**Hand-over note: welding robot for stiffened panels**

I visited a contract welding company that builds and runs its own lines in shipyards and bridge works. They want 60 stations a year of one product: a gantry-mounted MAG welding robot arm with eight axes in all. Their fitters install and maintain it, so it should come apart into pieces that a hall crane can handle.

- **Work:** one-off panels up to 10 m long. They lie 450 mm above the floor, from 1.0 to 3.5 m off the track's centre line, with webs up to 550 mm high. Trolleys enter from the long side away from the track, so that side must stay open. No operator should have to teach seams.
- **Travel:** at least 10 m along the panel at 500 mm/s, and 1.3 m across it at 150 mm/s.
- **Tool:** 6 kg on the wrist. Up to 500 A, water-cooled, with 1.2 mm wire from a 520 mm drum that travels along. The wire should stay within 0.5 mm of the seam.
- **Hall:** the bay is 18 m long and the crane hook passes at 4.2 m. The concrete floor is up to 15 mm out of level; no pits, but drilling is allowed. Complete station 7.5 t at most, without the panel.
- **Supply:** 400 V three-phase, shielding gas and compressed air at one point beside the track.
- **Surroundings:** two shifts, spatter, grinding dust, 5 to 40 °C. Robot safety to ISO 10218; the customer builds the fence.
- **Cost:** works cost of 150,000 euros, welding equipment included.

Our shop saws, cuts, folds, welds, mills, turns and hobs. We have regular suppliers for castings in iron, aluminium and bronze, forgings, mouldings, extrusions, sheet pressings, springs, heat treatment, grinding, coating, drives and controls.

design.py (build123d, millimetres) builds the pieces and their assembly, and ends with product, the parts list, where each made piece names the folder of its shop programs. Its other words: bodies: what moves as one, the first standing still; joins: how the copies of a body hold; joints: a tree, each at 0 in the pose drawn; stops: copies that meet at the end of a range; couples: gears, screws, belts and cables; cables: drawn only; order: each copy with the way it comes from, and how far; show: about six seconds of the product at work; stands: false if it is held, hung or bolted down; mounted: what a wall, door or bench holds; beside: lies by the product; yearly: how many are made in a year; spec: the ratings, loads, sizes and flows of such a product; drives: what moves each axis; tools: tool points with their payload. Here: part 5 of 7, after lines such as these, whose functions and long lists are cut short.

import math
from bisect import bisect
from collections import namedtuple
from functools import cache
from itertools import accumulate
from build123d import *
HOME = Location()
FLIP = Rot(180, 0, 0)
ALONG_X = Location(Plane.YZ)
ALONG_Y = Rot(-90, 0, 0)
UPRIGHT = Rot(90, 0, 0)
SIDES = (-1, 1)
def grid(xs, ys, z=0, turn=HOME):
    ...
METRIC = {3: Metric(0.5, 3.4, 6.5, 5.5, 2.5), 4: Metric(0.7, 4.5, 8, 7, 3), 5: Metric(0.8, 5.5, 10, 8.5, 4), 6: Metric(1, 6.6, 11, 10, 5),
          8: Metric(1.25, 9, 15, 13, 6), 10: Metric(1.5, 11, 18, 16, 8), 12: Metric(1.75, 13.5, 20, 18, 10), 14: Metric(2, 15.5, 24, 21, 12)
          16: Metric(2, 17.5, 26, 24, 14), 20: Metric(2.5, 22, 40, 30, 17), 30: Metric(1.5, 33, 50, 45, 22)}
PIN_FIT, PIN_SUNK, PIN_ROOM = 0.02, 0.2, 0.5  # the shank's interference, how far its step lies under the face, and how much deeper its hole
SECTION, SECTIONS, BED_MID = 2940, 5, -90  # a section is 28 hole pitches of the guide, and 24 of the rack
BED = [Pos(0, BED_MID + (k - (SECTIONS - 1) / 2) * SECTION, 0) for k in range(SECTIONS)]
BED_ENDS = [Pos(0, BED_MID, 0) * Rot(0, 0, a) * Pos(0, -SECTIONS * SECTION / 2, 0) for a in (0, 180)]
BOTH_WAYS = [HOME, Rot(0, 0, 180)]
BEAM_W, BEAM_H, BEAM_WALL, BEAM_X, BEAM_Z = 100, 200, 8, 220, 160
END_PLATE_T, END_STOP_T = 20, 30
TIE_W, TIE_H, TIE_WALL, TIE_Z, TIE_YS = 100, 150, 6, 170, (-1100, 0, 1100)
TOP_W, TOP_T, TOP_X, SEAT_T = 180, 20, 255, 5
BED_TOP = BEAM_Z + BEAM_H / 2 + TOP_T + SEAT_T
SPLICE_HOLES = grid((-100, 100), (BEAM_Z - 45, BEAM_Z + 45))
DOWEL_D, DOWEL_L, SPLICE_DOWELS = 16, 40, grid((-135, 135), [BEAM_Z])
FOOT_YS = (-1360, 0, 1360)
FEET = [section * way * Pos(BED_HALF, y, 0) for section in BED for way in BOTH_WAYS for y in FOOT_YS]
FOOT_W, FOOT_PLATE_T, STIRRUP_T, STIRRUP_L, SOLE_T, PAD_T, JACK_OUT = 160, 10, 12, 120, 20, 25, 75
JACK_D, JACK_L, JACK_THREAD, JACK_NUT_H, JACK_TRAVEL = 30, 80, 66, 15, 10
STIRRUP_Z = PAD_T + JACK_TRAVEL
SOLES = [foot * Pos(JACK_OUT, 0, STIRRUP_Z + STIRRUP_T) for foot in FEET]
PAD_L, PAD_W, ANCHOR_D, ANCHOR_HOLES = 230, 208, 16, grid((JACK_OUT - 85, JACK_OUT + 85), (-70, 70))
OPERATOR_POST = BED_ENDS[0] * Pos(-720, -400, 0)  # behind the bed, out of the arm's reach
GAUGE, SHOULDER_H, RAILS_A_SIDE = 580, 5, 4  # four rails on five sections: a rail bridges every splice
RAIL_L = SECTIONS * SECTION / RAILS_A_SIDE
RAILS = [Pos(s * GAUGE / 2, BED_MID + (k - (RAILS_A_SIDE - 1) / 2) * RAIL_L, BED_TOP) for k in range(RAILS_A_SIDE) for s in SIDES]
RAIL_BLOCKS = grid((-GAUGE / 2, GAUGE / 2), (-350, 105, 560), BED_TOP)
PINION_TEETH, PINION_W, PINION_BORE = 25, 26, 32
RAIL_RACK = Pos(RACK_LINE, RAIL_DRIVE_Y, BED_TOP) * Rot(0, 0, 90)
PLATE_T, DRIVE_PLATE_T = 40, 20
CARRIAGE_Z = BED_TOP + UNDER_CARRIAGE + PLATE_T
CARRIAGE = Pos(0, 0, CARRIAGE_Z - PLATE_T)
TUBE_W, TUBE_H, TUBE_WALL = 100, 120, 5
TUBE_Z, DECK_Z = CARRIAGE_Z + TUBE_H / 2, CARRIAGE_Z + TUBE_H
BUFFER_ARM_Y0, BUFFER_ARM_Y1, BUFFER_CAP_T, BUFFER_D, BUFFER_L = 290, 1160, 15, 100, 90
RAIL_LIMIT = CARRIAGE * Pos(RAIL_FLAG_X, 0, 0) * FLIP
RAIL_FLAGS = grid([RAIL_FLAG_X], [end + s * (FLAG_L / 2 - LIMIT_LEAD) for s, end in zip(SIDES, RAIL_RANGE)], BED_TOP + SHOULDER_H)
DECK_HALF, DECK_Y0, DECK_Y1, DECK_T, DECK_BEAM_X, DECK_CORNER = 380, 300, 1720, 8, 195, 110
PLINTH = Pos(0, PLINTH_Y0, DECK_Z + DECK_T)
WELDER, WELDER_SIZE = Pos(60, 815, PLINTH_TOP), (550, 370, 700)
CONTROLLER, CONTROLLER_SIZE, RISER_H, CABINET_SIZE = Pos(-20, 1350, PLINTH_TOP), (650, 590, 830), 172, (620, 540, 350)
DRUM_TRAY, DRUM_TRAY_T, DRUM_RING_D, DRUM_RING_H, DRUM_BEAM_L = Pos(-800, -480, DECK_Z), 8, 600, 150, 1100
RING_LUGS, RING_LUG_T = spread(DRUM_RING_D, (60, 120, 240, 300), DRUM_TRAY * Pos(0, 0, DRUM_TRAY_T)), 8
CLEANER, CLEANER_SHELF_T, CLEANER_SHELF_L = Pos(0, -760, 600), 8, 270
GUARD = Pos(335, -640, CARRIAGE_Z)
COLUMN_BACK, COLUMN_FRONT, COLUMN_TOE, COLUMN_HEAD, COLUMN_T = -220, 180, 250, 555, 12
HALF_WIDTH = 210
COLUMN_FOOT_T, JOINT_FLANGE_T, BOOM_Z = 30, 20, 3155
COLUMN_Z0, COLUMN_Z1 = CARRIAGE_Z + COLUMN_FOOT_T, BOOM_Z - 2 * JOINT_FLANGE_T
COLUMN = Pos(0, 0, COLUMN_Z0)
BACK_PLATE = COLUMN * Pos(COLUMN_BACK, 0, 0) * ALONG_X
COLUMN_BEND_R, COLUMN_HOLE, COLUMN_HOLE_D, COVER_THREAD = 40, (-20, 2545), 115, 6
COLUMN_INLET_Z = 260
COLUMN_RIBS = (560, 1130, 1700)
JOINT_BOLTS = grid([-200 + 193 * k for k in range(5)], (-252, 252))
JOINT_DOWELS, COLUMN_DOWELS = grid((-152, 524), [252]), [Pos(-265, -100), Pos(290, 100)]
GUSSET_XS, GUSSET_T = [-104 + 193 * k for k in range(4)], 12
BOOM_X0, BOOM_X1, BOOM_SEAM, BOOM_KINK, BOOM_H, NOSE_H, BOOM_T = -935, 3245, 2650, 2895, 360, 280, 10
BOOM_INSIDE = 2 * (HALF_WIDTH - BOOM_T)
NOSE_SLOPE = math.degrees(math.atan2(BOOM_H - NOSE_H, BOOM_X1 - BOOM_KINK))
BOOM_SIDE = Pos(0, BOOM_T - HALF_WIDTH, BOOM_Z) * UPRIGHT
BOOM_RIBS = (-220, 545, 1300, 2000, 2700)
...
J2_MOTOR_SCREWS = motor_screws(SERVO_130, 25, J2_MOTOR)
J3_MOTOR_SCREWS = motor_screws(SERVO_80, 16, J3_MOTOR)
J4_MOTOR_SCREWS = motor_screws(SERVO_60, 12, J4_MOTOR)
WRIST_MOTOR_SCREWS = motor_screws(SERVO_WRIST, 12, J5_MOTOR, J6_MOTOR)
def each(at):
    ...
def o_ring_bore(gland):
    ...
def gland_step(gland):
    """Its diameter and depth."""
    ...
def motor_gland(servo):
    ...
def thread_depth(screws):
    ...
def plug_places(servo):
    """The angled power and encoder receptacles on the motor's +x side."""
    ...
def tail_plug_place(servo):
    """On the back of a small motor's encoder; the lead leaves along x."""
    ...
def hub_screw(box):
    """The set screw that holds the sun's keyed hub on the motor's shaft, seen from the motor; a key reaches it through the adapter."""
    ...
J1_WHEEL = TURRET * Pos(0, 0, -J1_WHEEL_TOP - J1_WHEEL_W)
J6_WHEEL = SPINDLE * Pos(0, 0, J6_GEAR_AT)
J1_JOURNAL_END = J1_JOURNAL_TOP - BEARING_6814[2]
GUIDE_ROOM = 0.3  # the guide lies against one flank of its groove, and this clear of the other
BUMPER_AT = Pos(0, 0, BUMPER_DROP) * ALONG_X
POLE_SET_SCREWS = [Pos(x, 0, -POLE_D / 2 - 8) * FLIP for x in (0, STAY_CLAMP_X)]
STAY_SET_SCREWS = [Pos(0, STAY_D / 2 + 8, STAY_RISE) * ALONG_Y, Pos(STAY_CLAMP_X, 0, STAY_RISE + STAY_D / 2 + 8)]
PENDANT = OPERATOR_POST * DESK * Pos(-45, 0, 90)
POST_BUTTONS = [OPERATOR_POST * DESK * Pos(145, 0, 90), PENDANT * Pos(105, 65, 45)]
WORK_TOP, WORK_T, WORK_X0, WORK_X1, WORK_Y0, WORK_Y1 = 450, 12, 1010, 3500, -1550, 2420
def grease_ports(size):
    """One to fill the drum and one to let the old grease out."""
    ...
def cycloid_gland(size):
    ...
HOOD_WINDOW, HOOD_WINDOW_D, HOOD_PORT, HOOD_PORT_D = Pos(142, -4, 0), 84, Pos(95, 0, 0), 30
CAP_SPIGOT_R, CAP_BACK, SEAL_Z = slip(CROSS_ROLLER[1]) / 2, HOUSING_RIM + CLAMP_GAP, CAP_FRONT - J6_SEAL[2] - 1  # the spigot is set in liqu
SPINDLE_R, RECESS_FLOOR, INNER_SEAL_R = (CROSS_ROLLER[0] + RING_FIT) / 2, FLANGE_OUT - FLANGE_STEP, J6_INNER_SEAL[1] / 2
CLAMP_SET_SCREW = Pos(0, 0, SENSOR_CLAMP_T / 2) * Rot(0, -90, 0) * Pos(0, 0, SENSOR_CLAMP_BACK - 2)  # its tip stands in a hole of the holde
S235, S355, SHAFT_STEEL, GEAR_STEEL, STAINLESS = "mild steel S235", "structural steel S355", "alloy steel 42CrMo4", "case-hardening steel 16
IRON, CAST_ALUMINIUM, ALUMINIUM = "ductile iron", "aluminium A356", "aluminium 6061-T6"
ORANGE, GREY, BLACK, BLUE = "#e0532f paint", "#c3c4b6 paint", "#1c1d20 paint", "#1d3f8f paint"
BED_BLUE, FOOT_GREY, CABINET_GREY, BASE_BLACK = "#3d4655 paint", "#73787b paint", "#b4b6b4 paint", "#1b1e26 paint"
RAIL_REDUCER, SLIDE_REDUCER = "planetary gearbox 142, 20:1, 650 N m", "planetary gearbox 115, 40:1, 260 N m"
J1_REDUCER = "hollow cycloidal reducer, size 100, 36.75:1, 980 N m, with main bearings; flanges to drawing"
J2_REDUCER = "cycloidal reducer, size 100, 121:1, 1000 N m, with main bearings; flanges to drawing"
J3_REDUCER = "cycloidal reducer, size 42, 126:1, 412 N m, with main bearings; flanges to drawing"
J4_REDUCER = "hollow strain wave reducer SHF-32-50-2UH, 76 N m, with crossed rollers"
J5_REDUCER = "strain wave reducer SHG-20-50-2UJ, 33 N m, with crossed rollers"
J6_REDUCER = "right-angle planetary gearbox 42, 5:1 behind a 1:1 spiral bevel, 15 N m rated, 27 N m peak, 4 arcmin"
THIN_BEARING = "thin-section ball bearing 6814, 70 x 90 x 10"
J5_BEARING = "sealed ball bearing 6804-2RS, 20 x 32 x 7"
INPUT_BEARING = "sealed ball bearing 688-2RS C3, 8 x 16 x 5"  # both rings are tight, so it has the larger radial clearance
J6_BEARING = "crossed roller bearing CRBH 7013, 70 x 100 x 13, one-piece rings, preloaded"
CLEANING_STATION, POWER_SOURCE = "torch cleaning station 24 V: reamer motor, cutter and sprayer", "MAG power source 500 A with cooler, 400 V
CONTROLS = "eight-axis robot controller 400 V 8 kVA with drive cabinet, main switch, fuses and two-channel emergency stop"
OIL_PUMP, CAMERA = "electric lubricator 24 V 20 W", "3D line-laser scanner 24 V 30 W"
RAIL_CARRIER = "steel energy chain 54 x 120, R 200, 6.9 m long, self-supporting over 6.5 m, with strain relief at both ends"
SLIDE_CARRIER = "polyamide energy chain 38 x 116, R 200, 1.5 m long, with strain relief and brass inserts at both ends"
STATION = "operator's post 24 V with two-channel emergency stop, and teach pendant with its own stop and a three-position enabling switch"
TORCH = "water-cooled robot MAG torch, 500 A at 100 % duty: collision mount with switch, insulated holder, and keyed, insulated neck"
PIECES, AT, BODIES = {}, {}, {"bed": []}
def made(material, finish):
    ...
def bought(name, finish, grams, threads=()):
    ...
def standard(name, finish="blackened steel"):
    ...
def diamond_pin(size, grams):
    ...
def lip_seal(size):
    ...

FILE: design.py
def o_rings(gland, *mouths):
    """Their places in the steps at these mouths, and their record."""
    return [at * Pos(0, 0, -gland_step(gland)[1] / 2) for at in mouths], dict(standard(f"ORING {o_ring_bore(gland)}x{gland.cord}", "black rubber"), material="rubber NBR")


def male(size, z0, z1, pitch=None):
    return {"male": True, "d": size, "pitch": pitch or METRIC[size].pitch, "from": [0, 0, z0], "to": [0, 0, z1]}


def point(frame, x=0, y=0, z=0):
    return [round(v, 4) for v in (frame * Pos(x, y, z)).position]


def way(frame, x=0, y=0, z=1):
    return [round(v, 7) for v in ((frame * Pos(x, y, z)).position - frame.position).normalized()]


def female(screws, frame=None):
    return [{"male": False, "d": screws.size, "pitch": METRIC[screws.size].pitch, "from": point(p, z=-screws.grip), "to": point(p, z=-screws.grip - thread_depth(screws))}
            for p in screws.seen_from(frame)]


def hub_thread(box):
    return [{**male(8, 0, 0), "male": False, **{end: point(Pos(0, 0, -box.length) * hub_screw(box), z=z) for end, z in (("from", 2), ("to", -8))}}]


def copies(name):
    return [f"{name}-{k + 1}" for k in range(len(AT[name]))] if name in AT else [name]


def piece(name, bodies, places, record):
    AT[name] = each(places)
    PIECES[name] = record if "bought" in record else {"folder": name.lower().replace(" ", "_"), **record}
    for k, copy in enumerate(copies(name)):
        BODIES.setdefault(bodies if isinstance(bodies, str) else bodies[k], []).append(copy)


def screwed(name, on, screws):
    piece(name, on, screws.places, standard(f"ISO4762 M{screws.size}x{screws.length}"))


def servo_motor(axis, on, rotor, servo, at, rating, grams):
    name = f"{axis} AC servo motor {rating} with shaft oil seal, 24 V brake and 23-bit absolute encoder"
    piece(f"{axis} stator", on, at, bought(name, BLACK, round(0.55 * grams)))
    piece(f"{axis} rotor", rotor, at, bought(name, "steel", round(0.23 * grams), female(CENTRE_SCREWS[servo]) if servo in CENTRE_SCREWS else ()))
    piece(f"{axis} brake", on, at, bought(name, BLACK, round(0.18 * grams)))
    piece(f"{axis} encoder", on, at, bought(name, "black plastic", round(0.04 * grams)))
    if servo.frame > 60:
        piece(f"{axis} motor plug", on, [at * p for p in plug_places(servo)], bought(name, "nickel", 70))
    else:
        piece(f"{axis} motor plug", on, at * tail_plug_place(servo) * Rot(0, 0, 180 * (servo is SERVO_60)), bought(name, "nickel", 20))


def on_bed(at):
    return [section * turn * at for section in BED for turn in BOTH_WAYS]


SPLICES = [(section * Pos(0, SECTION / 2, 0), END_PLATE_T) for section in BED[:-1]] + [(end, END_STOP_T) for end in BED_ENDS]
SPLICE_BOLTS = [(end * UPRIGHT * hole, plate) for end, plate in SPLICES for hole in SPLICE_HOLES]
EARTHED = ["bed", "bed", "carriage", "slide", "turret", "elbow", "forearm"]
GREASE_PORTS = [TURRET * port for port in J1_PORTS] + [at * port * Pos(0, 0, -2) for size, at in ((J2_SIZE, SHOULDER), (J3_SIZE, ELBOW * ELBOW_AT)) for port in grease_ports(size)]
BUFFER_CAPS = [turn * Pos(0, -BUFFER_ARM_Y1, TUBE_Z) * UPRIGHT for turn in BOTH_WAYS]
RISER = CONTROLLER * Pos(0, 0, CONTROLLER_SIZE[2])
CABINET = RISER * Pos(0, 0, RISER_H)
GUSSETS = [Location(Plane((x, s * HALF_WIDTH, z), (0, s, 0), (s * up, 0, 0))) for z, up in ((COLUMN_Z1, -1), (BOOM_Z, 1)) for s in SIDES for x in GUSSET_XS]
COLUMN_GROMMETS = [COLUMN * Pos(COLUMN_BACK + COLUMN_T, 0, COLUMN_INLET_Z) * Rot(0, -90, 0), COLUMN * Pos(COLUMN_HOLE[0], HALF_WIDTH - COLUMN_T, COLUMN_HOLE[1]) * ALONG_Y]
BOOM_SIDES = [BOOM_SIDE, Pos(0, BOOM_INSIDE + BOOM_T, 0) * BOOM_SIDE]
SCANNER_MIDDLE = SCANNER * Pos(-SCANNER_SIZE[0] / 2, 0, SCANNER_SIZE[2] / 2)
BELT_AT = Pos(0, 0, PULLEY_Z + (PULLEY_W - BELT_W) / 2)
SHAFT_BEARING = J6_SIDE * Pos(0, 0, 4 - BEARING_688[2])

servo_motor("Rail", "carriage", "rail rotor", SERVO_180, RAIL_MOTOR, "2.9 kW 18.6 N m 400 V, to 3000 rpm,", 19000)
servo_motor("Slide", "slide", "slide rotor", SERVO_130, SLIDE_MOTOR, "1.5 kW 4.8 N m 400 V, to 4500 rpm,", 8000)
servo_motor("J1", "turret", "J1 rotor", SERVO_130, J1_MOTOR, "1.5 kW 7.2 N m 400 V, to 4500 rpm,", 8500)
servo_motor("J2", "turret", "J2 rotor", SERVO_130, J2_MOTOR, "2 kW 9.55 N m 400 V, to 4500 rpm,", 9500)
servo_motor("J3", "elbow", "J3 rotor", SERVO_80, J3_MOTOR, "1 kW 4 N m 400 V, to 4500 rpm,", 4000)
servo_motor("J4", "elbow", "J4 rotor", SERVO_60, J4_MOTOR, "400 W 1.27 N m 400 V, to 6000 rpm,", 1700)
servo_motor("J5", "forearm", "J5 rotor", SERVO_WRIST, J5_MOTOR, "200 W 0.64 N m 400 V, to 6000 rpm,", 1200)
servo_motor("J6", "forearm", "J6 rotor", SERVO_WRIST, J6_MOTOR, "200 W 0.64 N m 400 V, to 6000 rpm,", 1200)
piece("Floor pad", "bed", FEET, made(S235, "blackened steel"))
piece("Foot stirrup", "bed", [foot * Pos(FOOT_PLATE_T, 0, STIRRUP_Z) * Rot(0, 0, -90) for foot in FEET], made(S235, FOOT_GREY))
piece("Foot plate", "bed", [foot * ALONG_X for foot in FEET], made(S355, FOOT_GREY))
piece("Foot sole", "bed", SOLES, made(S355, FOOT_GREY))
piece("Jack screw", "bed", [foot * Pos(JACK_OUT, 0, PAD_T) for foot in FEET], bought("hollow levelling screw M30 x 1.5, 80 long", "blackened steel", 260, [male(JACK_D, JACK_THREAD, 0)]))
piece("Jack nut", "bed", [sole * Pos(0, 0, SOLE_T) for sole in SOLES], bought("thin lock nut M30 x 1.5", "blackened steel", 110, [dict(male(JACK_D, JACK_NUT_H, 0), male=False)]))
screwed("Foot bolt", "bed", FOOT_BOLTS)
piece("Floor anchor", "bed", [plate * at for plate in (*FEET, OPERATOR_POST) for at in ANCHOR_HOLES], bought("bonded anchor M16 x 190 with washer and nut", "zinc steel", 130))
piece("Bed beam", "bed", on_bed(Pos(BEAM_X, 0, BEAM_Z) * UPRIGHT), made(S355, BED_BLUE))
piece("Bed tie", "bed", [section * Pos(0, y, TIE_Z) * ALONG_X for section in BED for y in TIE_YS], made(S355, BED_BLUE))
piece("Bed end plate", "bed", on_bed(Pos(0, SECTION / 2, 0) * UPRIGHT), made(S355, BED_BLUE))
piece("Bed flange", "bed", on_bed(Pos(TOP_X, 0, BED_TOP - SEAT_T)), made(S355, BED_BLUE))
piece("Bed seat", "bed", [flange * Pos(0, s * SECTION / 4, SEAT_T) for flange in AT["Bed flange"] for s in SIDES], made(S355, BED_BLUE))
piece("Bed cover", "bed", [section * Pos(0, 0, TIE_Z + TIE_H / 2) for section in BED], made(S235, BED_BLUE))
piece("End stop", "bed", [end * UPRIGHT for end in BED_ENDS], made(S355, BED_BLUE))
piece("Rail flag", "bed", RAIL_FLAGS, made(S235, BED_BLUE))
piece("Splice bolt", "bed", [at * Pos(0, 0, plate) for at, plate in SPLICE_BOLTS], standard("ISO4017 M20x70"))
piece("Splice nut", "bed", [at * FLIP * Pos(0, 0, END_PLATE_T) for at, _ in SPLICE_BOLTS], standard("ISO4032 M20"))
piece("Splice dowel", "bed", [end * UPRIGHT * at * Pos(0, 0, -DOWEL_L / 2) for end, _ in SPLICES[:SECTIONS - 1] for at in SPLICE_DOWELS], standard(f"ISO2338 {DOWEL_D}x{DOWEL_L}"))
piece("Trough arm", "bed", TROUGH_ARMS, made(S355, BED_BLUE))
piece("Chain trough", "bed", TROUGHS, made(S235, BED_BLUE))
screwed("Trough screw", "bed", TROUGH_SCREWS)
piece("Rail chain lower run", "bed", RAIL_CHAIN_AT, bought(RAIL_CARRIER, "zinc steel", 25000))
piece("Rail chain upper run", "carriage", RAIL_CHAIN_AT, bought(RAIL_CARRIER, "zinc steel", 27000))
screwed("Rail chain screw", "bed", RAIL_CHAIN_SCREWS)
piece("Towing arm", "carriage", TOWING_ARM, made(S355, GREY))
screwed("Towing arm screw", "carriage", TOWING_ARM_SCREWS)
piece("Operator post", "bed", OPERATOR_POST, bought(STATION, CABINET_GREY, 13000))
piece("Post foot", "bed", OPERATOR_POST, bought(STATION, CABINET_GREY, 9000))
piece("Teach pendant", "bed", PENDANT, bought(STATION, "dark grey plastic", 1200))
piece("Post stop button", "bed", POST_BUTTONS, bought(STATION, "red plastic", 60))
piece("Floor guide", "bed", RAILS, bought(f"linear guide rail HGR45 x {RAIL_L:g}, ends ground for butting", "steel", 38200))
screwed("Floor guide screw", "bed", RAIL_SCREWS)
piece("Rail rack", "bed", RAIL_RACK, bought("hardened rack module 3, 29 x 29, matched run of 13 x 104 teeth, drilled to order", "blackened steel", 74000))
screwed("Rail rack screw", "bed", RAIL_RACK_SCREWS)
piece("Carriage block", "carriage", RAIL_BLOCKS, bought("linear guide ball block HGH45CA", "blackened steel", 2730, female(RAIL_BLOCK_SCREWS)))
piece("Carriage plate", "carriage", CARRIAGE, made(S355, BLACK))
screwed("Carriage block screw", "carriage", RAIL_BLOCK_SCREWS)
piece("Buffer arm", "carriage", [way * Pos(0, -BUFFER_ARM_Y0, TUBE_Z) * UPRIGHT for way in BOTH_WAYS], made(S355, GREY))
piece("Buffer cap", "carriage", BUFFER_CAPS, made(S355, GREY))
piece("Rail buffer", "carriage", [cap * Pos(0, -18, BUFFER_CAP_T) for cap in BUFFER_CAPS], bought("rubber buffer 100 x 90 with M12 stud", "black rubber", 800, [male(12, 0, -12)]))
piece("Deck beam", "carriage", grid((-DECK_BEAM_X, DECK_BEAM_X), [DECK_Y0 + 10], TUBE_Z, ALONG_Y), made(S355, GREY))
piece("Deck plate", "carriage", Pos(0, DECK_Y0, DECK_Z), made(S235, GREY))
piece("Deck rim", "carriage", Pos(0, DECK_Y0, DECK_Z + DECK_T) * ALONG_Y, made(S235, GREY))
piece("Plinth", "carriage", PLINTH, made(S235, GREY))
piece("Drum beam", "carriage", Pos(-TUBE_W / 2, DRUM_TRAY.position.Y, TUBE_Z) * Rot(0, 0, 180) * ALONG_X, made(S355, GREY))
piece("Drum tray", "carriage", DRUM_TRAY, made(S235, GREY))
piece("Drum ring", "carriage", DRUM_TRAY * Pos(0, 0, DRUM_TRAY_T), made(S235, GREY))
piece("Ring lug", "carriage", RING_LUGS, made(S235, GREY))
screwed("Ring screw", "carriage", RING_SCREWS)

piece("Cleaner shelf", "carriage", CLEANER, made(S235, GREY))
piece("Drive guard", "carriage", GUARD * ALONG_Y, made(S235, GREY))
piece("Pinion guard", "carriage", RAIL_DRIVE * Pos(0, 0, DRIVE_PLATE_T + PLATE_T), made(S235, BLACK))
piece("Limit sensor", ["carriage", "slide"], [RAIL_LIMIT, SLIDE_LIMIT], bought("inductive limit sensor 24 V, 8 mm range, 40 x 26 x 12", "black plastic", 30))
screwed("Rail limit screw", "carriage", RAIL_LIMIT_SCREWS)
screwed("Slide limit screw", "slide", SLIDE_LIMIT_SCREWS)
piece("Earth lug", EARTHED, [lug for earth in EARTHS for lug in earth.frames], bought("ring terminal for M8", "copper", 10))
piece("Earth screw", EARTHED, [at for earth in EARTHS for at in earth.places], standard("ISO4762 M8x10", "zinc steel"))
piece("Rail gearbox", "carriage", RAIL_DRIVE, bought(RAIL_REDUCER, GREY, 12500, female(RAIL_GEARBOX_SCREWS) + female(RAIL_MOTOR_SCREWS, RAIL_DRIVE)))
piece("Rail gearbox carrier", "rail pinion", RAIL_DRIVE, bought(RAIL_REDUCER, "steel", 5500))
piece("Rail gearbox sun", "rail rotor", RAIL_MOTOR * Pos(0, 0, RAIL_GEARBOX.length), bought(RAIL_REDUCER, "steel", 1000, hub_thread(RAIL_GEARBOX)))
screwed("Rail gearbox screw", "carriage", RAIL_GEARBOX_SCREWS)
piece("Drive plate", "carriage", RAIL_DRIVE, made(S355, BLACK))
screwed("Drive plate screw", "carriage", DRIVE_PLATE_SCREWS)
piece("Rack pinion", ["rail pinion", "slide pinion"], [RAIL_DRIVE * Pos(0, 0, RAIL_GEARBOX.shaft_l - PINION_W), SLIDE_DRIVE * Pos(0, 0, SLIDE_GEARBOX.shaft_l - PINION_W)], made(GEAR_STEEL, "steel"))
piece("Hub set screw", ["rail rotor", "slide rotor"], [RAIL_MOTOR * hub_screw(RAIL_GEARBOX), SLIDE_MOTOR * hub_screw(SLIDE_GEARBOX)], standard("ISO4026 M8x8"))
screwed("Rail motor screw", "carriage", RAIL_MOTOR_SCREWS)
piece("Torch cleaner", "carriage", CLEANER, bought(CLEANING_STATION, "aluminium", 9000))
piece("Cleaner hood", "carriage", CLEANER, bought(CLEANING_STATION, BLUE, 2500))
piece("Wire cutter", "carriage", CLEANER, bought(CLEANING_STATION, BLUE, 3500))
piece("Oil bottle", "carriage", CLEANER * Pos(32, -200, 90), bought(CLEANING_STATION, "#b9c6d6 plastic", 600))
screwed("Cleaner screw", "carriage", CLEANER_SCREWS)
piece("Welder", "carriage", WELDER, bought(POWER_SOURCE, BLUE, 95000))
piece("Welder panel", "carriage", WELDER * Pos(WELDER_SIZE[0] / 2, 0, 0) * ALONG_X, bought(POWER_SOURCE, "dark grey paint", 5000))
screwed("Welder screw", "carriage", WELDER_SCREWS)
piece("Controller", "carriage", CONTROLLER, bought(CONTROLS, CABINET_GREY, 150000))
piece("Cabinet riser", "carriage", RISER, bought(CONTROLS, CABINET_GREY, 20000))
piece("Drive cabinet", "carriage", CABINET, bought(CONTROLS, CABINET_GREY, 60000))
piece("Door handle", "carriage", CABINET * Pos(60 - CABINET_SIZE[0] / 2, -CABINET_SIZE[1] / 2 - 16, 140) * UPRIGHT, bought(CONTROLS, "black plastic", 150))
piece("Stop button", "carriage", CONTROLLER * Pos(CONTROLLER_SIZE[0] / 2, 240, 520) * ALONG_X, bought(CONTROLS, "red plastic", 60))
screwed("Controller screw", "carriage", CONTROLLER_SCREWS)
piece("Column foot", "carriage", COLUMN, made(S355, GREY))
piece("Column side", "carriage", [COLUMN * Pos(0, y, 0) * UPRIGHT for y in (COLUMN_T - HALF_WIDTH, HALF_WIDTH)], made(S355, GREY))
piece("Column back", "carriage", BACK_PLATE, made(S355, GREY))
piece("Column front", "carriage", COLUMN, made(S355, GREY))
piece("Column diaphragm", "carriage", [COLUMN * Pos(0, 0, z) for z in COLUMN_RIBS], made(S355, GREY))
piece("Joint flange", "carriage", [Pos(0, 0, COLUMN_Z1), Pos(0, 0, BOOM_Z - JOINT_FLANGE_T)], made(S355, GREY))
piece("Gusset", "carriage", GUSSETS, made(S355, GREY))
piece("Column grommet", "carriage", COLUMN_GROMMETS, dict(bought("push-in cable grommet 115 / 111", "black rubber", 25), material="rubber"))
piece("Column bolt", "carriage", COLUMN_BOLTS.places, standard("ISO4017 M20x60"))
piece("Boom bolt", "carriage", [at * Pos(0, 0, BOOM_Z) for at in JOINT_BOLTS], standard("ISO4017 M20x80"))
piece("Boom nut", "carriage", [at * Pos(0, 0, COLUMN_Z1) * FLIP for at in JOINT_BOLTS], standard("ISO4032 M20"))
piece("Column dowel", "carriage", [at * Pos(0, 0, CARRIAGE_Z - DOWEL_L / 2) for at in COLUMN_DOWELS], standard(f"ISO2338 {DOWEL_D}x{DOWEL_L}"))
piece("Boom dowel", "carriage", [at * Pos(0, 0, COLUMN_Z1) for at in JOINT_DOWELS], standard(f"ISO2338 {DOWEL_D}x{DOWEL_L}"))
piece("Wire clip", "carriage", WIRE_CLIPS, bought("split cable clamp 12 mm", "black plastic", 50))
screwed("Wire clip screw", "carriage", WIRE_CLIP_SCREWS)
piece("Boom floor", "carriage", Pos(0, 0, BOOM_Z), made(S355, GREY))
piece("Boom side", "carriage", BOOM_SIDES, made(S355, GREY))
piece("Nose side", "carriage", BOOM_SIDES, made(S355, GREY))
piece("Boom diaphragm", "carriage", grid(BOOM_RIBS, [0], BOOM_Z, ALONG_X), made(S355, GREY))
piece("Boom roof", "carriage", Pos(0, 0, BOOM_Z + BOOM_H), made(S355, GREY))
piece("Nose roof", "carriage", Pos(BOOM_KINK, 0, BOOM_Z + BOOM_H) * Rot(0, NOSE_SLOPE, 0), made(S355, GREY))
piece("Tail cap", "carriage", Pos(BOOM_X0 + 3, 0, BOOM_Z) * ALONG_X, made(S355, GREY))
piece("Nose cap", "carriage", Pos(BOOM_X1 - 3 - BOOM_T, 0, BOOM_Z) * ALONG_X, made(S355, GREY))
piece("Lifting boss", "carriage", grid(BOSS_XS, [-HALF_WIDTH], BOSS_Z, UPRIGHT) + grid(BOSS_XS, [HALF_WIDTH], BOSS_Z, ALONG_Y), made(S355, GREY))
piece("Guide pad", "carriage", grid([0], SLIDE_YS, PAD_Z), made(S355, GREY))
piece("Boom seat", "carriage", [rail * Pos(GUIDE_ROOM / 2, 0) * half for rail in SLIDE_RAILS for half in BOTH_WAYS], made(S355, "blackened steel"))
piece("Rack ledge", "carriage", LEDGE, made(S355, GREY))
piece("Cable tray", "carriage", TRAY, made(S235, GREY))
piece("Slide chain lower run", "carriage", TRAY_CLAMP, bought(SLIDE_CARRIER, "black plastic", 1500, female(TRAY_CLAMP_SCREWS)))
piece("Slide chain upper run", "slide", TRAY_CLAMP, bought(SLIDE_CARRIER, "black plastic", 1800, female(TOW_CLAMP_SCREWS, TRAY_CLAMP)))
screwed("Tray clamp screw", "carriage", TRAY_CLAMP_SCREWS)
piece("Boom guide", "carriage", SLIDE_RAILS, bought("linear guide rail HGR35 x 1870", "steel", 11800))
screwed("Boom guide screw", "carriage", SLIDE_RAIL_SCREWS)
piece("Slide rack", "carriage", SLIDE_RACK, bought("hardened rack module 3, 29 x 29, 181 teeth, drilled to order", "blackened steel", 9900))
screwed("Slide rack screw", "carriage", SLIDE_RACK_SCREWS)
piece("Skirt", "carriage", LEDGE, made(S235, GREY))
screwed("Skirt screw", "carriage", SKIRT_SCREWS)
piece("Stop block", "carriage", STOPS, made(S355, "blackened steel"))
screwed("Stop screw", "carriage", STOP_SCREWS)
piece("Slide buffer", "carriage", [stop * BUMPER_AT for stop in STOPS], bought("polyurethane buffer 20 x 20 with M6 stud", "grey plastic", 12, [male(6, 0, -6)]))
piece("Slide block", "slide", SLIDE_BLOCKS, bought("linear guide ball block HGH35CA", "blackened steel", 1450, female(SLIDE_BLOCK_SCREWS)))
piece("Slide plate", "slide", SLIDE, made(S355, BLACK))
screwed("Slide block screw", "slide", SLIDE_BLOCK_SCREWS)
piece("Striker", "slide", STRIKERS, made(S355, "blackened steel"))
screwed("Striker screw", "slide", STRIKER_SCREWS)
piece("Towing bracket", "slide", TOW, made(S355, BLACK))
screwed("Towing screw", "slide", TOW_SCREWS)
screwed("Towing clamp screw", "slide", TOW_CLAMP_SCREWS)
piece("Drive bracket", "slide", BRACKET, made(S355, BLACK))
screwed("Bracket screw", "slide", BRACKET_SCREWS)
piece("Slide gearbox", "slide", SLIDE_DRIVE, bought(SLIDE_REDUCER, BLACK, 6000, female(SLIDE_GEARBOX_SCREWS) + female(SLIDE_MOTOR_SCREWS, SLIDE_DRIVE)))
piece("Slide gearbox carrier", "slide pinion", SLIDE_DRIVE, bought(SLIDE_REDUCER, "steel", 2200))
piece("Slide gearbox sun", "slide rotor", SLIDE_MOTOR * Pos(0, 0, SLIDE_GEARBOX.length), bought(SLIDE_REDUCER, "steel", 550, hub_thread(SLIDE_GEARBOX)))
screwed("Slide gearbox screw", "slide", SLIDE_GEARBOX_SCREWS)
screwed("Slide motor screw", "slide", SLIDE_MOTOR_SCREWS)
piece("Junction box", "slide", JUNCTION_BOX, bought("terminal box IP65 180 x 116 x 110", BLACK, 1800, female(JUNCTION_SCREWS) + female(LUBRICATOR_SCREWS, JUNCTION_BOX)))
screwed("Junction screw", "slide", JUNCTION_SCREWS)
piece("Lubricator", "slide", LUBRICATOR, bought(OIL_PUMP, CABINET_GREY, 1200))
piece("Oil tank", "slide", LUBRICATOR, bought(OIL_PUMP, "#c9c8e6 plastic", 450))
screwed("Lubricator screw", "slide", LUBRICATOR_SCREWS)
piece("Scanner post", "slide", POST, made(S355, GREY))
piece("Scanner arm", "slide", SCANNER_ARM, made(S355, GREY))
piece("Scanner flange", "slide", [SCANNER_ARM * Pos(0, 0, -SCANNER_FLANGE_T), SCANNER_ARM], made(S355, GREY))
screwed("Scanner flange screw", "slide", FLANGE_SCREWS)
piece("Scanner flange nut", "slide", [at * Pos(0, 0, -FLANGE_SCREWS.grip) * FLIP for at in FLANGE_SCREWS.places], standard("ISO4032 M6"))
screwed("Post screw", "slide", POST_SCREWS)
piece("Scanner", "slide", SCANNER, bought(CAMERA, "#d9cf7c paint", 4200, female(SCANNER_SCREWS, SCANNER)))
piece("Scanner laser", "slide", SCANNER_MIDDLE * Pos(0, -SCANNER_SIZE[1] / 2, 0) * UPRIGHT, bought(CAMERA, "#30307a plastic", 150))
piece("Scanner lamp", "slide", SCANNER_MIDDLE * Pos(0, SCANNER_SIZE[1] / 2, 0) * ALONG_Y, bought(CAMERA, "#52d98a plastic", 20))
screwed("Scanner screw", "slide", SCANNER_SCREWS)
piece("Outrigger", "slide", OUTRIGGER, made("aluminium 6063-T6", "aluminium"))
screwed("Outrigger screw", "slide", OUTRIGGER_SCREWS)
piece("Feeder pad", "slide", FEEDER, made("acetal (POM)", "black plastic"))
piece("Wire feeder", "slide", FEEDER * Pos(0, 0, FEEDER_PAD_T), bought("four-roll wire feeder 42 V 130 W with gas valve", "#26292b plastic", 9500, female(FEEDER_SCREWS, FEEDER * Pos(0, 0, FEEDER_PAD_T))))
screwed("Feeder screw", "slide", FEEDER_SCREWS)
piece("Pivot plate", "slide", PIVOT, made(ALUMINIUM, "aluminium"))
screwed("Pivot plate screw", "slide", PIVOT_PLATE_SCREWS)
piece("Pole pivot", "slide", POLE, made(ALUMINIUM, "aluminium"))
screwed("Pivot screw", "slide", PIVOT_SCREWS)
piece("Hose pole", "slide", POLE * ALONG_X, made(STAINLESS, "stainless steel"))
piece("Pole stay", "slide", POLE * Pos(0, 0, STAY_RISE) * ALONG_X, made(STAINLESS, "stainless steel"))
piece("Stay clamp", "slide", POLE * Pos(STAY_CLAMP_X, 0, 0) * ALONG_X, made(ALUMINIUM, "#35554a paint"))
piece("Pole set screw", "slide", [POLE * at for at in POLE_SET_SCREWS + STAY_SET_SCREWS], standard("ISO4026 M6x8"))
piece("Balancer", "slide", POLE * Pos(BALANCER_X, 0, -POLE_D / 2), bought("spring balancer 1.5 to 3 kg with M6 hanger", "#c39a45 paint", 700, [male(6, 0, POLE_D)]))
piece("Rope stop", "slide", ROPE_STOP, bought("ball stop for 2 mm rope", "black plastic", 10))
piece("Arm base", "slide", SLIDE, made(IRON, BASE_BLACK))
piece("Base dowel", "slide", SLIDE * BASE_DOWELS[0] * Pos(0, 0, -BASE_DOWEL_OUT), standard("ISO2338 %dx%d" % BASE_DOWEL))
piece("Base diamond pin", "slide", SLIDE * Location(Plane(BASE_DOWELS[1].position, BASE_DOWELS[1].position)) * Pos(0, 0, PIN_SUNK) * FLIP, diamond_pin(BASE_PIN, 32))
screwed("Base bolt", "slide", BASE_BOLTS)
piece("Base connector", "slide", SLIDE * BASE_PORT, bought("heavy-duty connector, 24 power and 42 signal poles, 16 A, keyed, with hood", "#5d615b paint", 1300))
screwed("Connector screw", "slide", CONNECTOR_SCREWS)
piece("Board hatch", "slide", HATCH, made(ALUMINIUM, BASE_BLACK))
screwed("Hatch screw", "slide", HATCH_SCREWS)
piece("Standoff", "slide", STANDOFFS.places, bought("hexagon standoff M3 x 10, male and female", "brass", 2, [male(3, 0, -STANDOFFS.length), dict(male(3, STANDOFF_H, 3), male=False)]))
piece("Encoder board", "slide", BOARD, made("FR4", "green plastic"))
screwed("Board screw", "slide", BOARD_SCREWS)
piece("J1 sleeve", "slide", SLIDE, made(SHAFT_STEEL, "blackened steel"))
screwed("J1 sleeve screw", "slide", J1_SLEEVE_SCREWS)
piece("J1 reducer shaft", "slide", SLIDE, bought(J1_REDUCER, "steel", 10500, female(J1_OUTPUT_SCREWS)))
piece("J1 reducer case", "turret", TURRET, bought(J1_REDUCER, "blackened steel", 8000))
piece("J1 reducer input", "J1 wheel", TURRET, bought(J1_REDUCER, "steel", 1400, female(J1_WHEEL_SCREWS)))
screwed("J1 output screw", "slide", J1_OUTPUT_SCREWS)
screwed("J1 case screw", "turret", J1_CASE_SCREWS)
piece("J1 wheel", "J1 wheel", J1_WHEEL, made(SHAFT_STEEL, "steel"))
screwed("J1 wheel screw", "J1 wheel", J1_WHEEL_SCREWS)
piece("J1 pinion", "J1 rotor", J1_MOTOR * Pos(0, 0, J1_PINION_AT), made(SHAFT_STEEL, "steel"))
piece("J1 spacer", "J1 rotor", J1_MOTOR, made(SHAFT_STEEL, "steel"))
piece("J1 end washer", "J1 rotor", J1_END_SCREW.places, made(SHAFT_STEEL, "steel"))
screwed("J1 end screw", "J1 rotor", J1_END_SCREW)
piece("J1 bearing inner", "J1 wheel", J1_WHEEL * Pos(0, 0, J1_JOURNAL_END), bought(THIN_BEARING, "steel", 60))
piece("J1 bearing outer", "turret", J1_WHEEL * Pos(0, 0, J1_JOURNAL_END), bought(THIN_BEARING, "steel", 75))
piece("Grease outlet", "slide", SLIDE * J1_OUTLET, bought("push-in elbow M10 for 8 mm hose", "nickel", 25, [male(PLUG_SIZE, 0, -10)]))
piece("Grease relief", "slide", SLIDE * J1_VALVE, bought("grease relief fitting M10, 0.3 bar, with hose tail", "nickel", 15, [male(PLUG_SIZE, 0, -10)]))
piece("Stop pin", ["turret", "upper arm", "upper arm"], [TURRET * J1_STOP_PIN, *(UPPER * at for at in ARM_STOP_PINS)],
      bought("steel stop pin M16 with polyurethane sleeve 36 x 30", "black plastic", 150, [male(STOP_PIN_STUD, 0, -STOP_PIN_THREAD)]))
piece("J1 seal", "turret", TURRET * Pos(0, 0, -J1_SEAL_TOP - J1_SEAL[2]), lip_seal(J1_SEAL))
piece("Turret", "turret", TURRET, made(IRON, ORANGE))
piece("J1 O-ring", "turret", *o_rings(J1_GLAND, TURRET * Pos(0, 0, -TURRET_TOP)))
piece("J2 O-ring", "turret", *o_rings(cycloid_gland(J2_SIZE), SHOULDER * Pos(0, 0, J2_SIZE.seat)))
piece("Large pilot O-ring", "turret", *o_rings(motor_gland(SERVO_130), J1_MOTOR * FLIP, J2_MOTOR * FLIP))
piece("Grease screw", ["turret"] * 4 + ["elbow"] + ["wrist"] * 2, GREASE_PORTS[:-1] + [WRIST * port for port in J6_PORTS], standard("ISO4026 M10x10"))
piece("Grease nipple", "elbow", GREASE_PORTS[-1], bought("grease nipple M10", "zinc steel", 10, [male(PLUG_SIZE, 0, -8)]))
piece("Lead clip", "turret", LEAD_CLIP_SCREWS.frames, bought("split cable clamp 17 mm", "black plastic", 50))
screwed("Lead clip screw", "turret", LEAD_CLIP_SCREWS)
screwed("Conduit clip screw", "turret", CONDUIT_CLIP_SCREWS)
screwed("J1 motor screw", "turret", J1_MOTOR_SCREWS)
piece("J2 reducer case", "turret", SHOULDER, bought(J2_REDUCER, "blackened steel", 4700))
piece("J2 reducer output", "upper arm", UPPER, bought(J2_REDUCER, "steel", 8300, female(J2_OUTPUT_SCREWS)))
piece("J2 input gear", "J2 rotor", J2_MOTOR * Pos(0, 0, -J2_SIZE.motor_face), bought(J2_REDUCER, "steel", 750))
screwed("J2 input screw", "J2 rotor", J2_INPUT_SCREW)
screwed("J2 case screw", "turret", J2_CASE_SCREWS)
screwed("J2 motor screw", "turret", J2_MOTOR_SCREWS)
piece("Upper arm", "upper arm", UPPER, made(IRON, ORANGE))
screwed("J2 output screw", "upper arm", J2_OUTPUT_SCREWS)
screwed("J3 output screw", "upper arm", J3_OUTPUT_SCREWS)
piece("Shoulder cap", "upper arm", UPPER, made(S235, ORANGE))
screwed("Shoulder cap screw", "upper arm", J2_CAP_SCREWS)
piece("Elbow cap", "upper arm", UPPER * UPPER_END, made(S235, ORANGE))
screwed("Elbow cap screw", "upper arm", J3_CAP_SCREWS)
piece("Core cover", "upper arm", CORE_COVERS, made(S235, ORANGE))
screwed("Core cover screw", "upper arm", CORE_COVER_SCREWS)
piece("Harness clip", ["upper arm", "slide", "turret"], [CORE_COVERS[1] * Pos(0, 0, CAP_T), *BASE_CLIP_SCREWS.frames, *CONDUIT_CLIP_SCREWS.frames], bought("split cable clamp 34 mm", "black plastic", 40))
screwed("Base clip screw", "slide", BASE_CLIP_SCREWS)
screwed("Clip screw", "upper arm", CLIP_SCREWS)
piece("J3 reducer case", "elbow", ELBOW * ELBOW_AT, bought(J3_REDUCER, "blackened steel", 2300))
piece("J3 reducer output", "upper arm", UPPER * UPPER_END, bought(J3_REDUCER, "steel", 4000, female(J3_OUTPUT_SCREWS)))
piece("J3 input gear", "J3 rotor", ELBOW * ELBOW_AT, bought(J3_REDUCER, "steel", 450))
screwed("J3 input screw", "J3 rotor", J3_INPUT_SCREW)
screwed("J3 case screw", "elbow", J3_CASE_SCREWS)
piece("Elbow housing", "elbow", ELBOW, made(CAST_ALUMINIUM, ORANGE))
piece("J3 O-ring", "elbow", *o_rings(cycloid_gland(J3_SIZE), ELBOW * ELBOW_AT * Pos(0, 0, J3_SIZE.seat)))
piece("J3 pilot O-ring", "elbow", *o_rings(motor_gland(SERVO_80), J3_MOTOR * FLIP))
piece("J4 O-ring", "elbow", *o_rings(J4_GLAND, ROLL * Pos(0, 0, J4_SEAT)))
piece("J4 pilot O-ring", "elbow", *o_rings(motor_gland(SERVO_60), J4_MOTOR * FLIP))
screwed("J3 motor screw", "elbow", J3_MOTOR_SCREWS)
piece("Box lid", "elbow", BOX_LID_SCREWS.frames, made(S235, ORANGE))
piece("Hood grommet", "elbow", [ELBOW * HOOD_PORT * Pos(0, 0, 15.5)], dict(bought("push-in cable bush 30 / 26 x 14", "black rubber", 5), material="rubber"))
piece("Forearm grommet", "forearm", [FORE * ALONG_X * LEAD_WAY * Pos(0, 0, FOREARM_FRONT - 3) * FLIP], dict(bought("push-in cable bush 28 / 24 x 14", "black rubber", 4), material="rubber"))
piece("P-clip", "forearm", P_CLIP_SCREWS.frames, bought("P-clip for a 4 mm lead", "black plastic", 2))
screwed("P-clip screw", "forearm", P_CLIP_SCREWS)
piece("Box grommet", "elbow", ELBOW * BOX_PORT * Pos(0, 0, 3), dict(bought(f"push-in cable bush {BOX_PORT_D} / {BOX_PORT_D - 4} x {BOX_WALL}", "black rubber", 5), material="rubber"))
piece("Conduit gland", "elbow", ELBOW * GLAND_AT, bought("45 degree swivel gland M40 for 34 mm conduit", "black plastic", 60, [male(GLAND_THREAD, 0, -12, 1.5)]))
piece("Gland nut", "elbow", ELBOW * GLAND_AT * Pos(0, 0, -CAP_T) * FLIP, bought("gland lock nut M40 x 1.5", "nickel", 20, [dict(male(GLAND_THREAD, 0, 6, 1.5), male=False)]))
screwed("Box lid screw", "elbow", BOX_LID_SCREWS)
piece("J4 seal", "elbow", ROLL * Pos(0, 0, BARREL_FLOOR - J4_SEAL[2]), lip_seal(J4_SEAL))
piece("J4 reducer case", "elbow", ROLL, bought(J4_REDUCER, "steel", 1100))
piece("J4 reducer output", "forearm", TWIST, bought(J4_REDUCER, "steel", 1500, female(J4_OUTPUT_SCREWS)))
piece("J4 wave generator", "J4 wheel", ROLL, bought(J4_REDUCER, "steel", 500))

screwed("J4 case screw", "elbow", J4_CASE_SCREWS)
piece("J4 wheel", "J4 wheel", ROLL * Pos(0, 0, J4_GEAR_AT + J4_GEAR_W) * FLIP, made(SHAFT_STEEL, "steel"))
piece("J4 pinion", "J4 rotor", J4_MOTOR * Pos(0, 0, J4_PINION_AT), made(SHAFT_STEEL, "steel"))
piece("J4 spacer", "J4 rotor", J4_MOTOR, made(SHAFT_STEEL, "steel"))
piece("J4 end washer", "J4 rotor", J4_END_SCREW.places, made(SHAFT_STEEL, "steel"))
screwed("J4 end screw", "J4 rotor", J4_END_SCREW)
screwed("J4 motor screw", "elbow", J4_MOTOR_SCREWS)
piece("Motor hood", "elbow", ELBOW, made(CAST_ALUMINIUM, ORANGE))
screwed("Hood screw", "elbow", HOOD_SCREWS)
piece("J4 hub", "forearm", TWIST, made(ALUMINIUM, ORANGE))
piece("J4 sleeve", "forearm", TWIST, made(SHAFT_STEEL, "blackened steel"))
screwed("J4 output screw", "forearm", J4_OUTPUT_SCREWS)
piece("Forearm", "forearm", FORE, made(CAST_ALUMINIUM, ORANGE))
screwed("Forearm screw", "forearm", FOREARM_SCREWS)
piece("Wrist fork", "forearm", FORE, made(CAST_ALUMINIUM, ORANGE))
screwed("Fork screw", "forearm", FORK_SCREWS)
piece("Motor plate", "forearm", [J5_MOTOR, J6_MOTOR], made(ALUMINIUM, "aluminium"))
screwed("Motor plate screw", "forearm", MOTOR_PLATE_SCREWS)
screwed("Wrist motor screw", "forearm", WRIST_MOTOR_SCREWS)
piece("Motor pulley", ["J5 rotor", "J6 rotor"], [motor * Pos(0, 0, PULLEY_Z) for motor in (J5_MOTOR, J6_MOTOR)], bought("timing pulley HTD 3M, 24 teeth, keyed", "aluminium", 12))
piece("Pulley spacer", ["J5 rotor", "J6 rotor"], [J5_MOTOR, J6_MOTOR], made(SHAFT_STEEL, "steel"))
piece("J5 pulley", "J5 input", J5_SIDE * Pos(0, 0, PULLEY_Z), bought("timing pulley HTD 3M, 36 teeth, keyed", "aluminium", 27))
piece("J6 pulley", "J6 input", J6_SIDE * Pos(0, 0, PULLEY_Z), bought("timing pulley HTD 3M, 48 teeth, D-bore", "aluminium", 54))
piece("J5 belt", "forearm", J5_SIDE * BELT_AT, dict(bought("toothed belt HTD 504-3M-9", "black rubber", 11), material="rubber"))
piece("J6 belt", "forearm", J6_SIDE * BELT_AT, dict(bought("toothed belt HTD 684-3M-9", "black rubber", 15), material="rubber"))
piece("J5 belt cover", "forearm", J5_SIDE, made(CAST_ALUMINIUM, ORANGE))
screwed("J5 cover screw", "forearm", J5_COVER_SCREWS)
piece("J6 belt cover", "forearm", J6_SIDE, made(CAST_ALUMINIUM, ORANGE))
screwed("J6 cover screw", "forearm", J6_COVER_SCREWS)
piece("J5 carrier", "forearm", J5_SIDE, made(ALUMINIUM, "aluminium"))
screwed("Carrier screw", "forearm", CARRIER_SCREWS)
piece("J5 reducer case", "forearm", FORK_END, bought(J5_REDUCER, "steel", 450, female(J5_FIXED_SCREWS, FORK_END)))
piece("J5 reducer output", "wrist", WRIST, bought(J5_REDUCER, "steel", 350))
piece("J5 wave generator", "J5 input", J5_SIDE * Pos(0, 0, -FAR_WALL), bought(J5_REDUCER, "steel", 180))
screwed("J5 case screw", "forearm", J5_FIXED_SCREWS)
screwed("J5 output screw", "wrist", J5_OUTPUT_SCREWS)
piece("Trunnion", "forearm", J6_SIDE, made(SHAFT_STEEL, "blackened steel"))
screwed("Trunnion screw", "forearm", TRUNNION_SCREWS)
piece("J5 bearing inner", "forearm", WRIST * Pos(0, 0, LUG_OUT), bought(J5_BEARING, "steel", 7))
piece("J5 bearing outer", "wrist", WRIST * Pos(0, 0, LUG_OUT), bought(J5_BEARING, "steel", 11))
piece("Shaft bearing inner", "J6 input", SHAFT_BEARING, bought(INPUT_BEARING, "steel", 1))
piece("Shaft bearing outer", "forearm", SHAFT_BEARING, bought(INPUT_BEARING, "steel", 3))
piece("J6 input shaft", "J6 input", J6_SIDE, made(SHAFT_STEEL, "steel"))
piece("Wrist body", "wrist", WRIST, made(CAST_ALUMINIUM, ORANGE))
piece("J6 O-ring", "wrist", *o_rings(J6_GLAND, BEVEL * Pos(0, 0, BEVEL_NOSE) * FLIP))
piece("Bevel gearbox", "wrist", BEVEL, bought(J6_REDUCER, ORANGE, 180))
piece("Bevel input", "J6 input", J6_SIDE * Pos(0, 0, NEAR_WALL + J6_OFFSET), bought(J6_REDUCER, "steel", 30))
piece("Bevel output", "J6 pinion", BEVEL * Rot(0, 0, 90), bought(J6_REDUCER, "steel", 90))
screwed("Bevel screw", "wrist", BEVEL_SCREWS)
piece("J6 pinion", "J6 pinion", BEVEL * Rot(0, 0, 90) * Pos(0, 0, J6_GEAR_AT), made(SHAFT_STEEL, "steel"))
piece("Hose liner", "wrist", HAND, made(SHAFT_STEEL, "blackened steel"))
piece("Wrist cap", "wrist", HAND, made(ALUMINIUM, ORANGE))
screwed("Wrist cap screw", "wrist", WRIST_CAP_SCREWS)
piece("J6 bearing inner", "flange", HAND * Pos(0, 0, RACE_BACK), bought(J6_BEARING, "steel", 160))
piece("J6 bearing outer", "wrist", HAND * Pos(0, 0, RACE_BACK), bought(J6_BEARING, "steel", 220))
piece("J6 inner seal", "flange", SPINDLE * Pos(0, 0, RECESS_FLOOR) * FLIP, lip_seal(J6_INNER_SEAL))
piece("J6 seal", "wrist", HAND * Pos(0, 0, SEAL_Z + J6_SEAL[2]) * FLIP, lip_seal(J6_SEAL))
piece("Tool flange", "flange", SPINDLE, made(SHAFT_STEEL, "blackened steel"))
piece("J6 wheel", "flange", J6_WHEEL, made(SHAFT_STEEL, "steel"))
screwed("J6 wheel screw", "flange", J6_WHEEL_SCREWS)
piece("Tool dowel", "flange", TOOL * TOOL_DOWELS[0] * Pos(0, 0, -PIN_SUNK), diamond_pin(TOOL_PIN, 2))
piece("Torch adapter", "flange", TOOL, made(ALUMINIUM, "aluminium"))
screwed("Tool screw", "flange", TOOL_SCREWS)
piece("Collision mount", "flange", TOOL, bought(TORCH, "aluminium", 750))
piece("Mount boot", "flange", TOOL, bought(TORCH, "black plastic", 150))
screwed("Mount screw", "flange", MOUNT_SCREWS)
piece("Neck holder", "flange", TOOL, bought(TORCH, "#b5533c plastic", 350))
piece("Torch neck", "flange", TOOL, bought(TORCH, BLACK, 950, [{**male(14, 0, 0), "male": False, "from": point(TOOL.inverse() * NECK_END), "to": point(TOOL.inverse() * NECK_END, z=-16)}]))
piece("Torch set screw", "flange", SENSOR_CLAMP * CLAMP_SET_SCREW, standard("ISO4026 M6x12"))
piece("Tip holder", "flange", NECK_END, bought("tip holder with gas diffuser M14 / M6", "brass", 60, [male(14, 0, -12), dict(male(6, 42, 32), male=False)]))
piece("Contact tip", "flange", NECK_END, bought("contact tip M6 for 1.2 mm wire", "copper", 10, [male(6, 42, 35)]))
piece("Gas nozzle", "flange", NECK_END, bought("push-on gas nozzle 16 mm, insulated", "nickel", 80))
piece("Sensor clamp", "flange", SENSOR_CLAMP, made("phenolic laminate", "#9a4a3a plastic"))
piece("Seam sensor", "flange", SENSOR, bought("laser seam sensor 24 V 8 W", "#8d8f86 paint", 650, female(SENSOR_SCREWS, SENSOR)))
screwed("Sensor screw", "flange", SENSOR_SCREWS)
piece("Spatter shield", "flange", SENSOR, made("brass C260", "brass"))
piece("Work stand", "bed", HOME, dict(bought("wheeled work stand", "#b79a2c paint", 90000), prop=True))
piece("Work panel", "bed", Pos(0, 0, WORK_TOP), dict(bought("stiffened steel panel, the work", "#46474a paint", 1270000), prop=True))

# ================================================================ Joins
UP, DOWN, NEAR, FAR, OUT, BACK = [0, 0, 1], [0, 0, -1], [0, -1, 0], [0, 1, 0], [1, 0, 0], [-1, 0, 0]


def joined(how, many, few):
    """Each of many to its share of few, in their order."""
    many, few = [copies(names) if isinstance(names, str) else names for names in (many, few)]
    return [[copy, few[k * len(few) // len(many)], how] for k, copy in enumerate(many)]


def welded(*pairs):
    return [[a, b, "weld"] for first, second in pairs for a in copies(first) for b in copies(second)]


def trough_arms(k):
    return [copy for copy, at in zip(copies("Trough arm"), TROUGH_ARMS) if abs(at.position.Y - BED[k].position.Y) < SECTION / 2]


GUSSET = copies("Gusset")
# All welds are MAG fillet or butt welds. Plates, sheets and sections too large to tumble have their cut edges broken 0.3 to 0.5 by hand before they are coated; this is not drawn
JOINS = [
    *joined("weld", "Foot sole", "Foot stirrup"), *[[arm, f"Bed beam-{2 * k + 2}", "weld"] for k in range(SECTIONS) for arm in trough_arms(k)],
    *joined("weld", "Foot stirrup", "Foot plate"), *joined("weld", "Foot plate", "Bed beam"), *joined("weld", "Bed flange", "Bed beam"),
    *[join for name in ("Bed tie", "Bed end plate") for side in (0, 1) for join in joined("weld", name, copies("Bed beam")[side::2])],
    *joined("weld", "Bed tie", "Bed cover"), *joined("weld", "Buffer cap", "Buffer arm"), *joined("weld", "Nose side", "Boom side"), *joined("weld", "Lifting boss", "Boom side"),
    *joined("weld", "Gusset", "Joint flange"), *joined("weld", GUSSET[:8], "Column side"), *joined("weld", GUSSET[8:], "Boom side"),
    *welded(("Buffer arm", "Carriage plate"), ("Deck beam", "Carriage plate"), ("Drum beam", "Carriage plate"), ("Drive guard", "Carriage plate"), ("Deck plate", "Deck beam"),
            ("Deck rim", "Deck plate"), ("Plinth", "Deck plate"), ("Drum tray", "Drum beam"), ("Ring lug", "Drum ring"), ("Cleaner shelf", "Buffer arm-1"),
            ("Column back", "Column side"), ("Column front", "Column side"), ("Column diaphragm", "Column back"), ("Column diaphragm", "Column side"),
            *[(wall, end) for wall in ("Column side", "Column back") for end in ("Column foot", "Joint flange-1")],
            ("Boom side", "Boom floor"), ("Nose side", "Boom floor"), ("Boom diaphragm", "Boom floor"), *[(rib, "Boom side") for rib in copies("Boom diaphragm")[:-1]], ("Boom roof", "Boom side"),
            ("Nose roof", "Nose side"), ("Tail cap", "Boom side"), ("Nose cap", "Nose side"), ("Joint flange-2", "Boom side"), ("Joint flange-2", "Boom floor"),
            ("Guide pad", "Boom floor"), ("Rack ledge", "Boom side-1"), ("Cable tray", "Boom side-2"), ("Cable tray", "Nose side-2"),
            ("Scanner flange-1", "Scanner post"), ("Scanner flange-2", "Scanner arm"),
            ("Pinion guard", "Carriage plate"), ("Towing arm", "Deck beam-1"), ("Rail flag-1", "Bed seat-1"), ("Rail flag-2", "Bed seat-18")),
    *joined("glue", "Bed seat", "Bed flange"), *joined("glue", "Boom seat", "Guide pad"),
    # Round dowels, lip seals and the nozzle are drawn at their nominal size, without the interference that they are sold with
    *joined("press", "Splice dowel", copies("Bed end plate")[:-2:2]), *joined("press", "Column dowel", "Carriage plate"), *joined("press", "Boom dowel", "Joint flange-1"),
    *joined("press", "Column grommet", ["Column back-1", "Column side-2"]),
    *joined("press", "Rack pinion", ["Rail gearbox carrier-1", "Slide gearbox carrier-1"]), *joined("press", "Motor pulley", ["J5 rotor-1", "J6 rotor-1"]),
    *[join for pair in (("J4 wheel", "J4 wave generator"), ("J6 pinion", "Bevel output"), ("J5 pulley", "J5 wave generator"),
                        ("J6 pulley", "J6 input shaft"), ("J1 bearing inner", "J1 wheel"), ("J1 seal", "Turret"), ("J4 seal", "Elbow housing"), ("J6 seal", "Wrist cap"),
                        ("J4 sleeve", "J4 hub"), ("Hose liner", "Wrist body"), ("J6 inner seal", "Tool flange"), ("J5 bearing outer", "Wrist body"),
                        ("Shaft bearing inner", "J6 input shaft"), ("Shaft bearing outer", "Trunnion"), ("J6 bearing inner", "Tool flange"), ("J6 bearing outer", "Wrist body"),
                        ("Base dowel", "Slide plate"), ("Base diamond pin", "Slide plate"), ("Tool dowel", "Tool flange"), ("Box grommet", "Elbow housing"), ("Hood grommet", "Motor hood"),
                        ("Forearm grommet", "Forearm"), ("Gas nozzle", "Tip holder")) for join in joined("press", *pair)],
    ["Work panel-1", "Work stand-1", "rests"]]


# ================================================================ Order of assembly
def put(names, source=None, travel=60):
    step = {"put": [copy for name in each(names) for copy in copies(name)]}
    return step if source is None else {**step, "from": way(source) if isinstance(source, Location) else source, "travel": travel}

def fasten(*names):
    """Steps that drive these screws, each along its own axis."""
    steps = []
    for name in names:
        ways = {}
        for copy, at in zip(copies(name), AT[name]):
            ways.setdefault(tuple(round(v, 5) for v in way(at)), []).append(copy)
        length = PIECES[name]["bought"].rpartition("x")[2]
        steps += [put(batch, list(source), int(length) + 3 if length.isdigit() else 45) for source, batch in ways.items()]
    return steps


def one_by_one(name, travel):
    return [put(copy, at, travel) for copy, at in zip(copies(name), AT[name])]


def fasten_under(name, lift, axis, far=400):
    """Screws under an overhang: they come in level from the nearer side, along x or y."""
    outward = lambda at: [math.copysign(v, Vector(axis).dot(at.position)) if v else 0 for v in axis]
    return [{"put": [copy for copy, at in zip(copies(name), AT[name]) if outward(at) == side], "path": [[lift * v for v in way(AT[name][0])], [far * v for v in side]]}
            for side in (axis, [-v for v in axis])]


def aside(name, source, travel, *steps):
    return [{"group": name, "steps": list(steps)}, put(f"@{name}", source, travel)]


def motor(axis):
    return [name for part in ("stator", "rotor", "brake", "encoder", "motor plug") if (name := f"{axis} {part}") in AT]


def bed_section(k):
    share = lambda name: copies(name)[k * len(AT[name]) // SECTIONS:(k + 1) * len(AT[name]) // SECTIONS]
    beams, ends, feet = share("Bed beam"), share("Bed end plate"), len(FOOT_YS)
    return aside(f"bed section {k + 1}", UP, 400, put(beams[0]), put(share("Bed tie"), BACK), put(beams[1], BACK), put(ends[0], FAR), put(ends[1], NEAR),
                 put(share("Bed cover"), UP), *[put(share(name)[first:first + feet], source) for name in ("Foot plate", "Foot stirrup") for first, source in ((0, OUT), (feet, BACK))],
                 put(share("Foot sole"), UP, 130), *[put(arm, BACK) for arm in trough_arms(k)],
                 put(share("Bed flange"), UP), *[put(share("Bed seat")[half::2], UP) for half in (0, 1)], *[put(flag, UP) for flag, end in zip(copies("Rail flag"), (0, SECTIONS - 1)) if end == k],
                 *[{"put": share(name)[first:first + feet], "path": [[0, 0, 50], [400 * s, 0, 0]]} for name in ("Jack screw", "Jack nut") for first, s in ((0, 1), (feet, -1))])


def splice(k):
    """The bolts and nuts of one splice or end stop."""
    at, count = SPLICES[k][0] * UPRIGHT, len(SPLICE_HOLES)
    return [put(copies(name)[k * count:(k + 1) * count], side, 73) for name, side in (("Splice bolt", at), ("Splice nut", at * FLIP))]


def wrist_drive(k, axis, side):
    screws = copies("Wrist motor screw")[4 * k:4 * k + 4]
    return aside(f"{axis} drive", side, 130, put(motor(axis)), put(f"Motor plate-{k + 1}", side), put(screws, side * FLIP, 15),
                 put(f"Pulley spacer-{k + 1}", side, 30), put(f"Motor pulley-{k + 1}", side, 30))


def cycloid_drive(axis, travel):
    return aside(f"{axis} drive", SHOULDER * FLIP, travel, put(motor(axis)), put(f"{axis} input gear", SHOULDER), *fasten(f"{axis} input screw"))


OVER_THE_NECK = [[(NECK_START + NECK_STRAIGHT + 11 - SENSOR_CLAMP_Z) * v for v in way(TOOL)], [90 * v for v in way(NECK_END)]]
ORDER = [
    put("Floor pad"), put(["Post foot", "Operator post", "Teach pendant", "Post stop button"], UP), put("Floor anchor", UP),
    *[step for k in range(SECTIONS) for step in bed_section(k)], put("Splice dowel", NEAR), *[step for k in range(SECTIONS - 1) for step in splice(k)],
    *fasten_under("Foot bolt", FOOT_BOLTS.length + 3, OUT), put("Chain trough", UP), *fasten("Trough screw"),
    *[put(copies("Floor guide")[2 * k:2 * k + 2], UP) for k in range(RAILS_A_SIDE)], put("Rail rack", UP), *fasten("Floor guide screw", "Rail rack screw"),
    put("Carriage block", FAR, 8000),
    *aside("carriage", UP, 200, put("Carriage plate"), put("Pinion guard", DOWN), put(["Buffer arm", "Deck beam"], UP), put("Buffer cap-1", NEAR), put("Buffer cap-2", FAR), put("Drum beam", UP),
           put("Towing arm", BACK), put("Drive guard", UP), put("Cleaner shelf", BACK, 130), put("Deck plate", UP), put("Plinth", UP), put("Deck rim", UP), put("Drum tray", UP),
           put("Limit sensor-1", DOWN), *fasten("Rail buffer", "Rail limit screw")),
    put("Carriage block screw", UP, 500), *aside("drum ring", UP, 60, put("Drum ring"), put("Ring lug", DOWN)), *fasten("Ring screw"),
    *aside("rail drive", UP, 450, put(["Rail gearbox", "Rail gearbox carrier", "Rail gearbox sun"]), put("Rack pinion-1", DOWN), put("Drive plate", DOWN, 140), *fasten("Rail gearbox screw")),
    *fasten("Drive plate screw"), put(motor("Rail"), UP, 100), *fasten("Rail motor screw"),
    put("End stop-1", NEAR), put("End stop-2", FAR), *splice(SECTIONS - 1), *splice(SECTIONS),
    {**put(["Rail chain lower run", "Rail chain upper run"]), "path": [[0, 0, 20], [0, 400, 0], [0, 0, 700]]}, put(["Rail chain screw", "Towing arm screw"], UP, 90),
    *aside("column", OUT, 800, put("Column back"), put("Column diaphragm", OUT), put("Column side-1", NEAR), put("Column side-2", FAR), put("Column front", OUT, 100),
           put("Column foot", DOWN), put("Joint flange-1", UP), put(GUSSET[:4], NEAR, 100), put(GUSSET[4:8], FAR, 100)),
    *fasten_under("Column dowel", 55, OUT), *fasten_under("Column bolt", 65, OUT), put("Wire clip", BACK), *fasten("Wire clip screw"), *one_by_one("Column grommet", 100),
    *aside("boom", UP, 200, put("Boom floor"), put("Boom diaphragm", UP), put("Boom side-1", NEAR), put("Boom side-2", FAR), put("Nose side-1", NEAR), put("Nose side-2", FAR),
           put("Tail cap", BACK), put("Nose cap", OUT), put("Boom roof", UP), put("Nose roof", UP), put("Joint flange-2", DOWN), put("Guide pad", DOWN), put("Rack ledge", NEAR),
           put(GUSSET[8:12] + copies("Lifting boss")[:2], NEAR, 100), put(GUSSET[12:] + copies("Lifting boss")[2:], FAR, 100), put("Cable tray", FAR),
           *one_by_one("Boom seat", 60), put("Boom guide", DOWN), put("Slide rack", NEAR), *fasten("Boom guide screw", "Slide rack screw"), put("Skirt", UP), *fasten("Skirt screw")),
    put("Boom dowel", UP), *fasten("Boom bolt"), *fasten_under("Boom nut", 45, FAR), put("Slide block", OUT, 1100),
    *aside("slide", DOWN, 250, put("Drive bracket"),
           *aside("slide drive", NEAR, 100, put(["Slide gearbox", "Slide gearbox carrier", "Slide gearbox sun"]), put("Rack pinion-2", FAR)),
           put("Junction box", NEAR), *fasten("Slide gearbox screw", "Junction screw"), put("Slide plate", FAR), put("Striker", UP), *fasten("Bracket screw", "Striker screw"),
           put(["Base dowel", "Base diamond pin"], DOWN)),
    *fasten("Slide block screw"), put("Stop block", DOWN), *fasten("Stop screw", "Slide buffer"), put(motor("Slide"), NEAR, 80), *fasten("Slide motor screw"),
    *one_by_one("Hub set screw", 90),
    put(["Slide chain lower run", "Slide chain upper run"], UP, 400),
    *aside("towing bracket", FAR, 200, put("Towing bracket"), put("Limit sensor-2", NEAR), *fasten("Slide limit screw")),
    *fasten("Towing screw", "Tray clamp screw", "Towing clamp screw"),
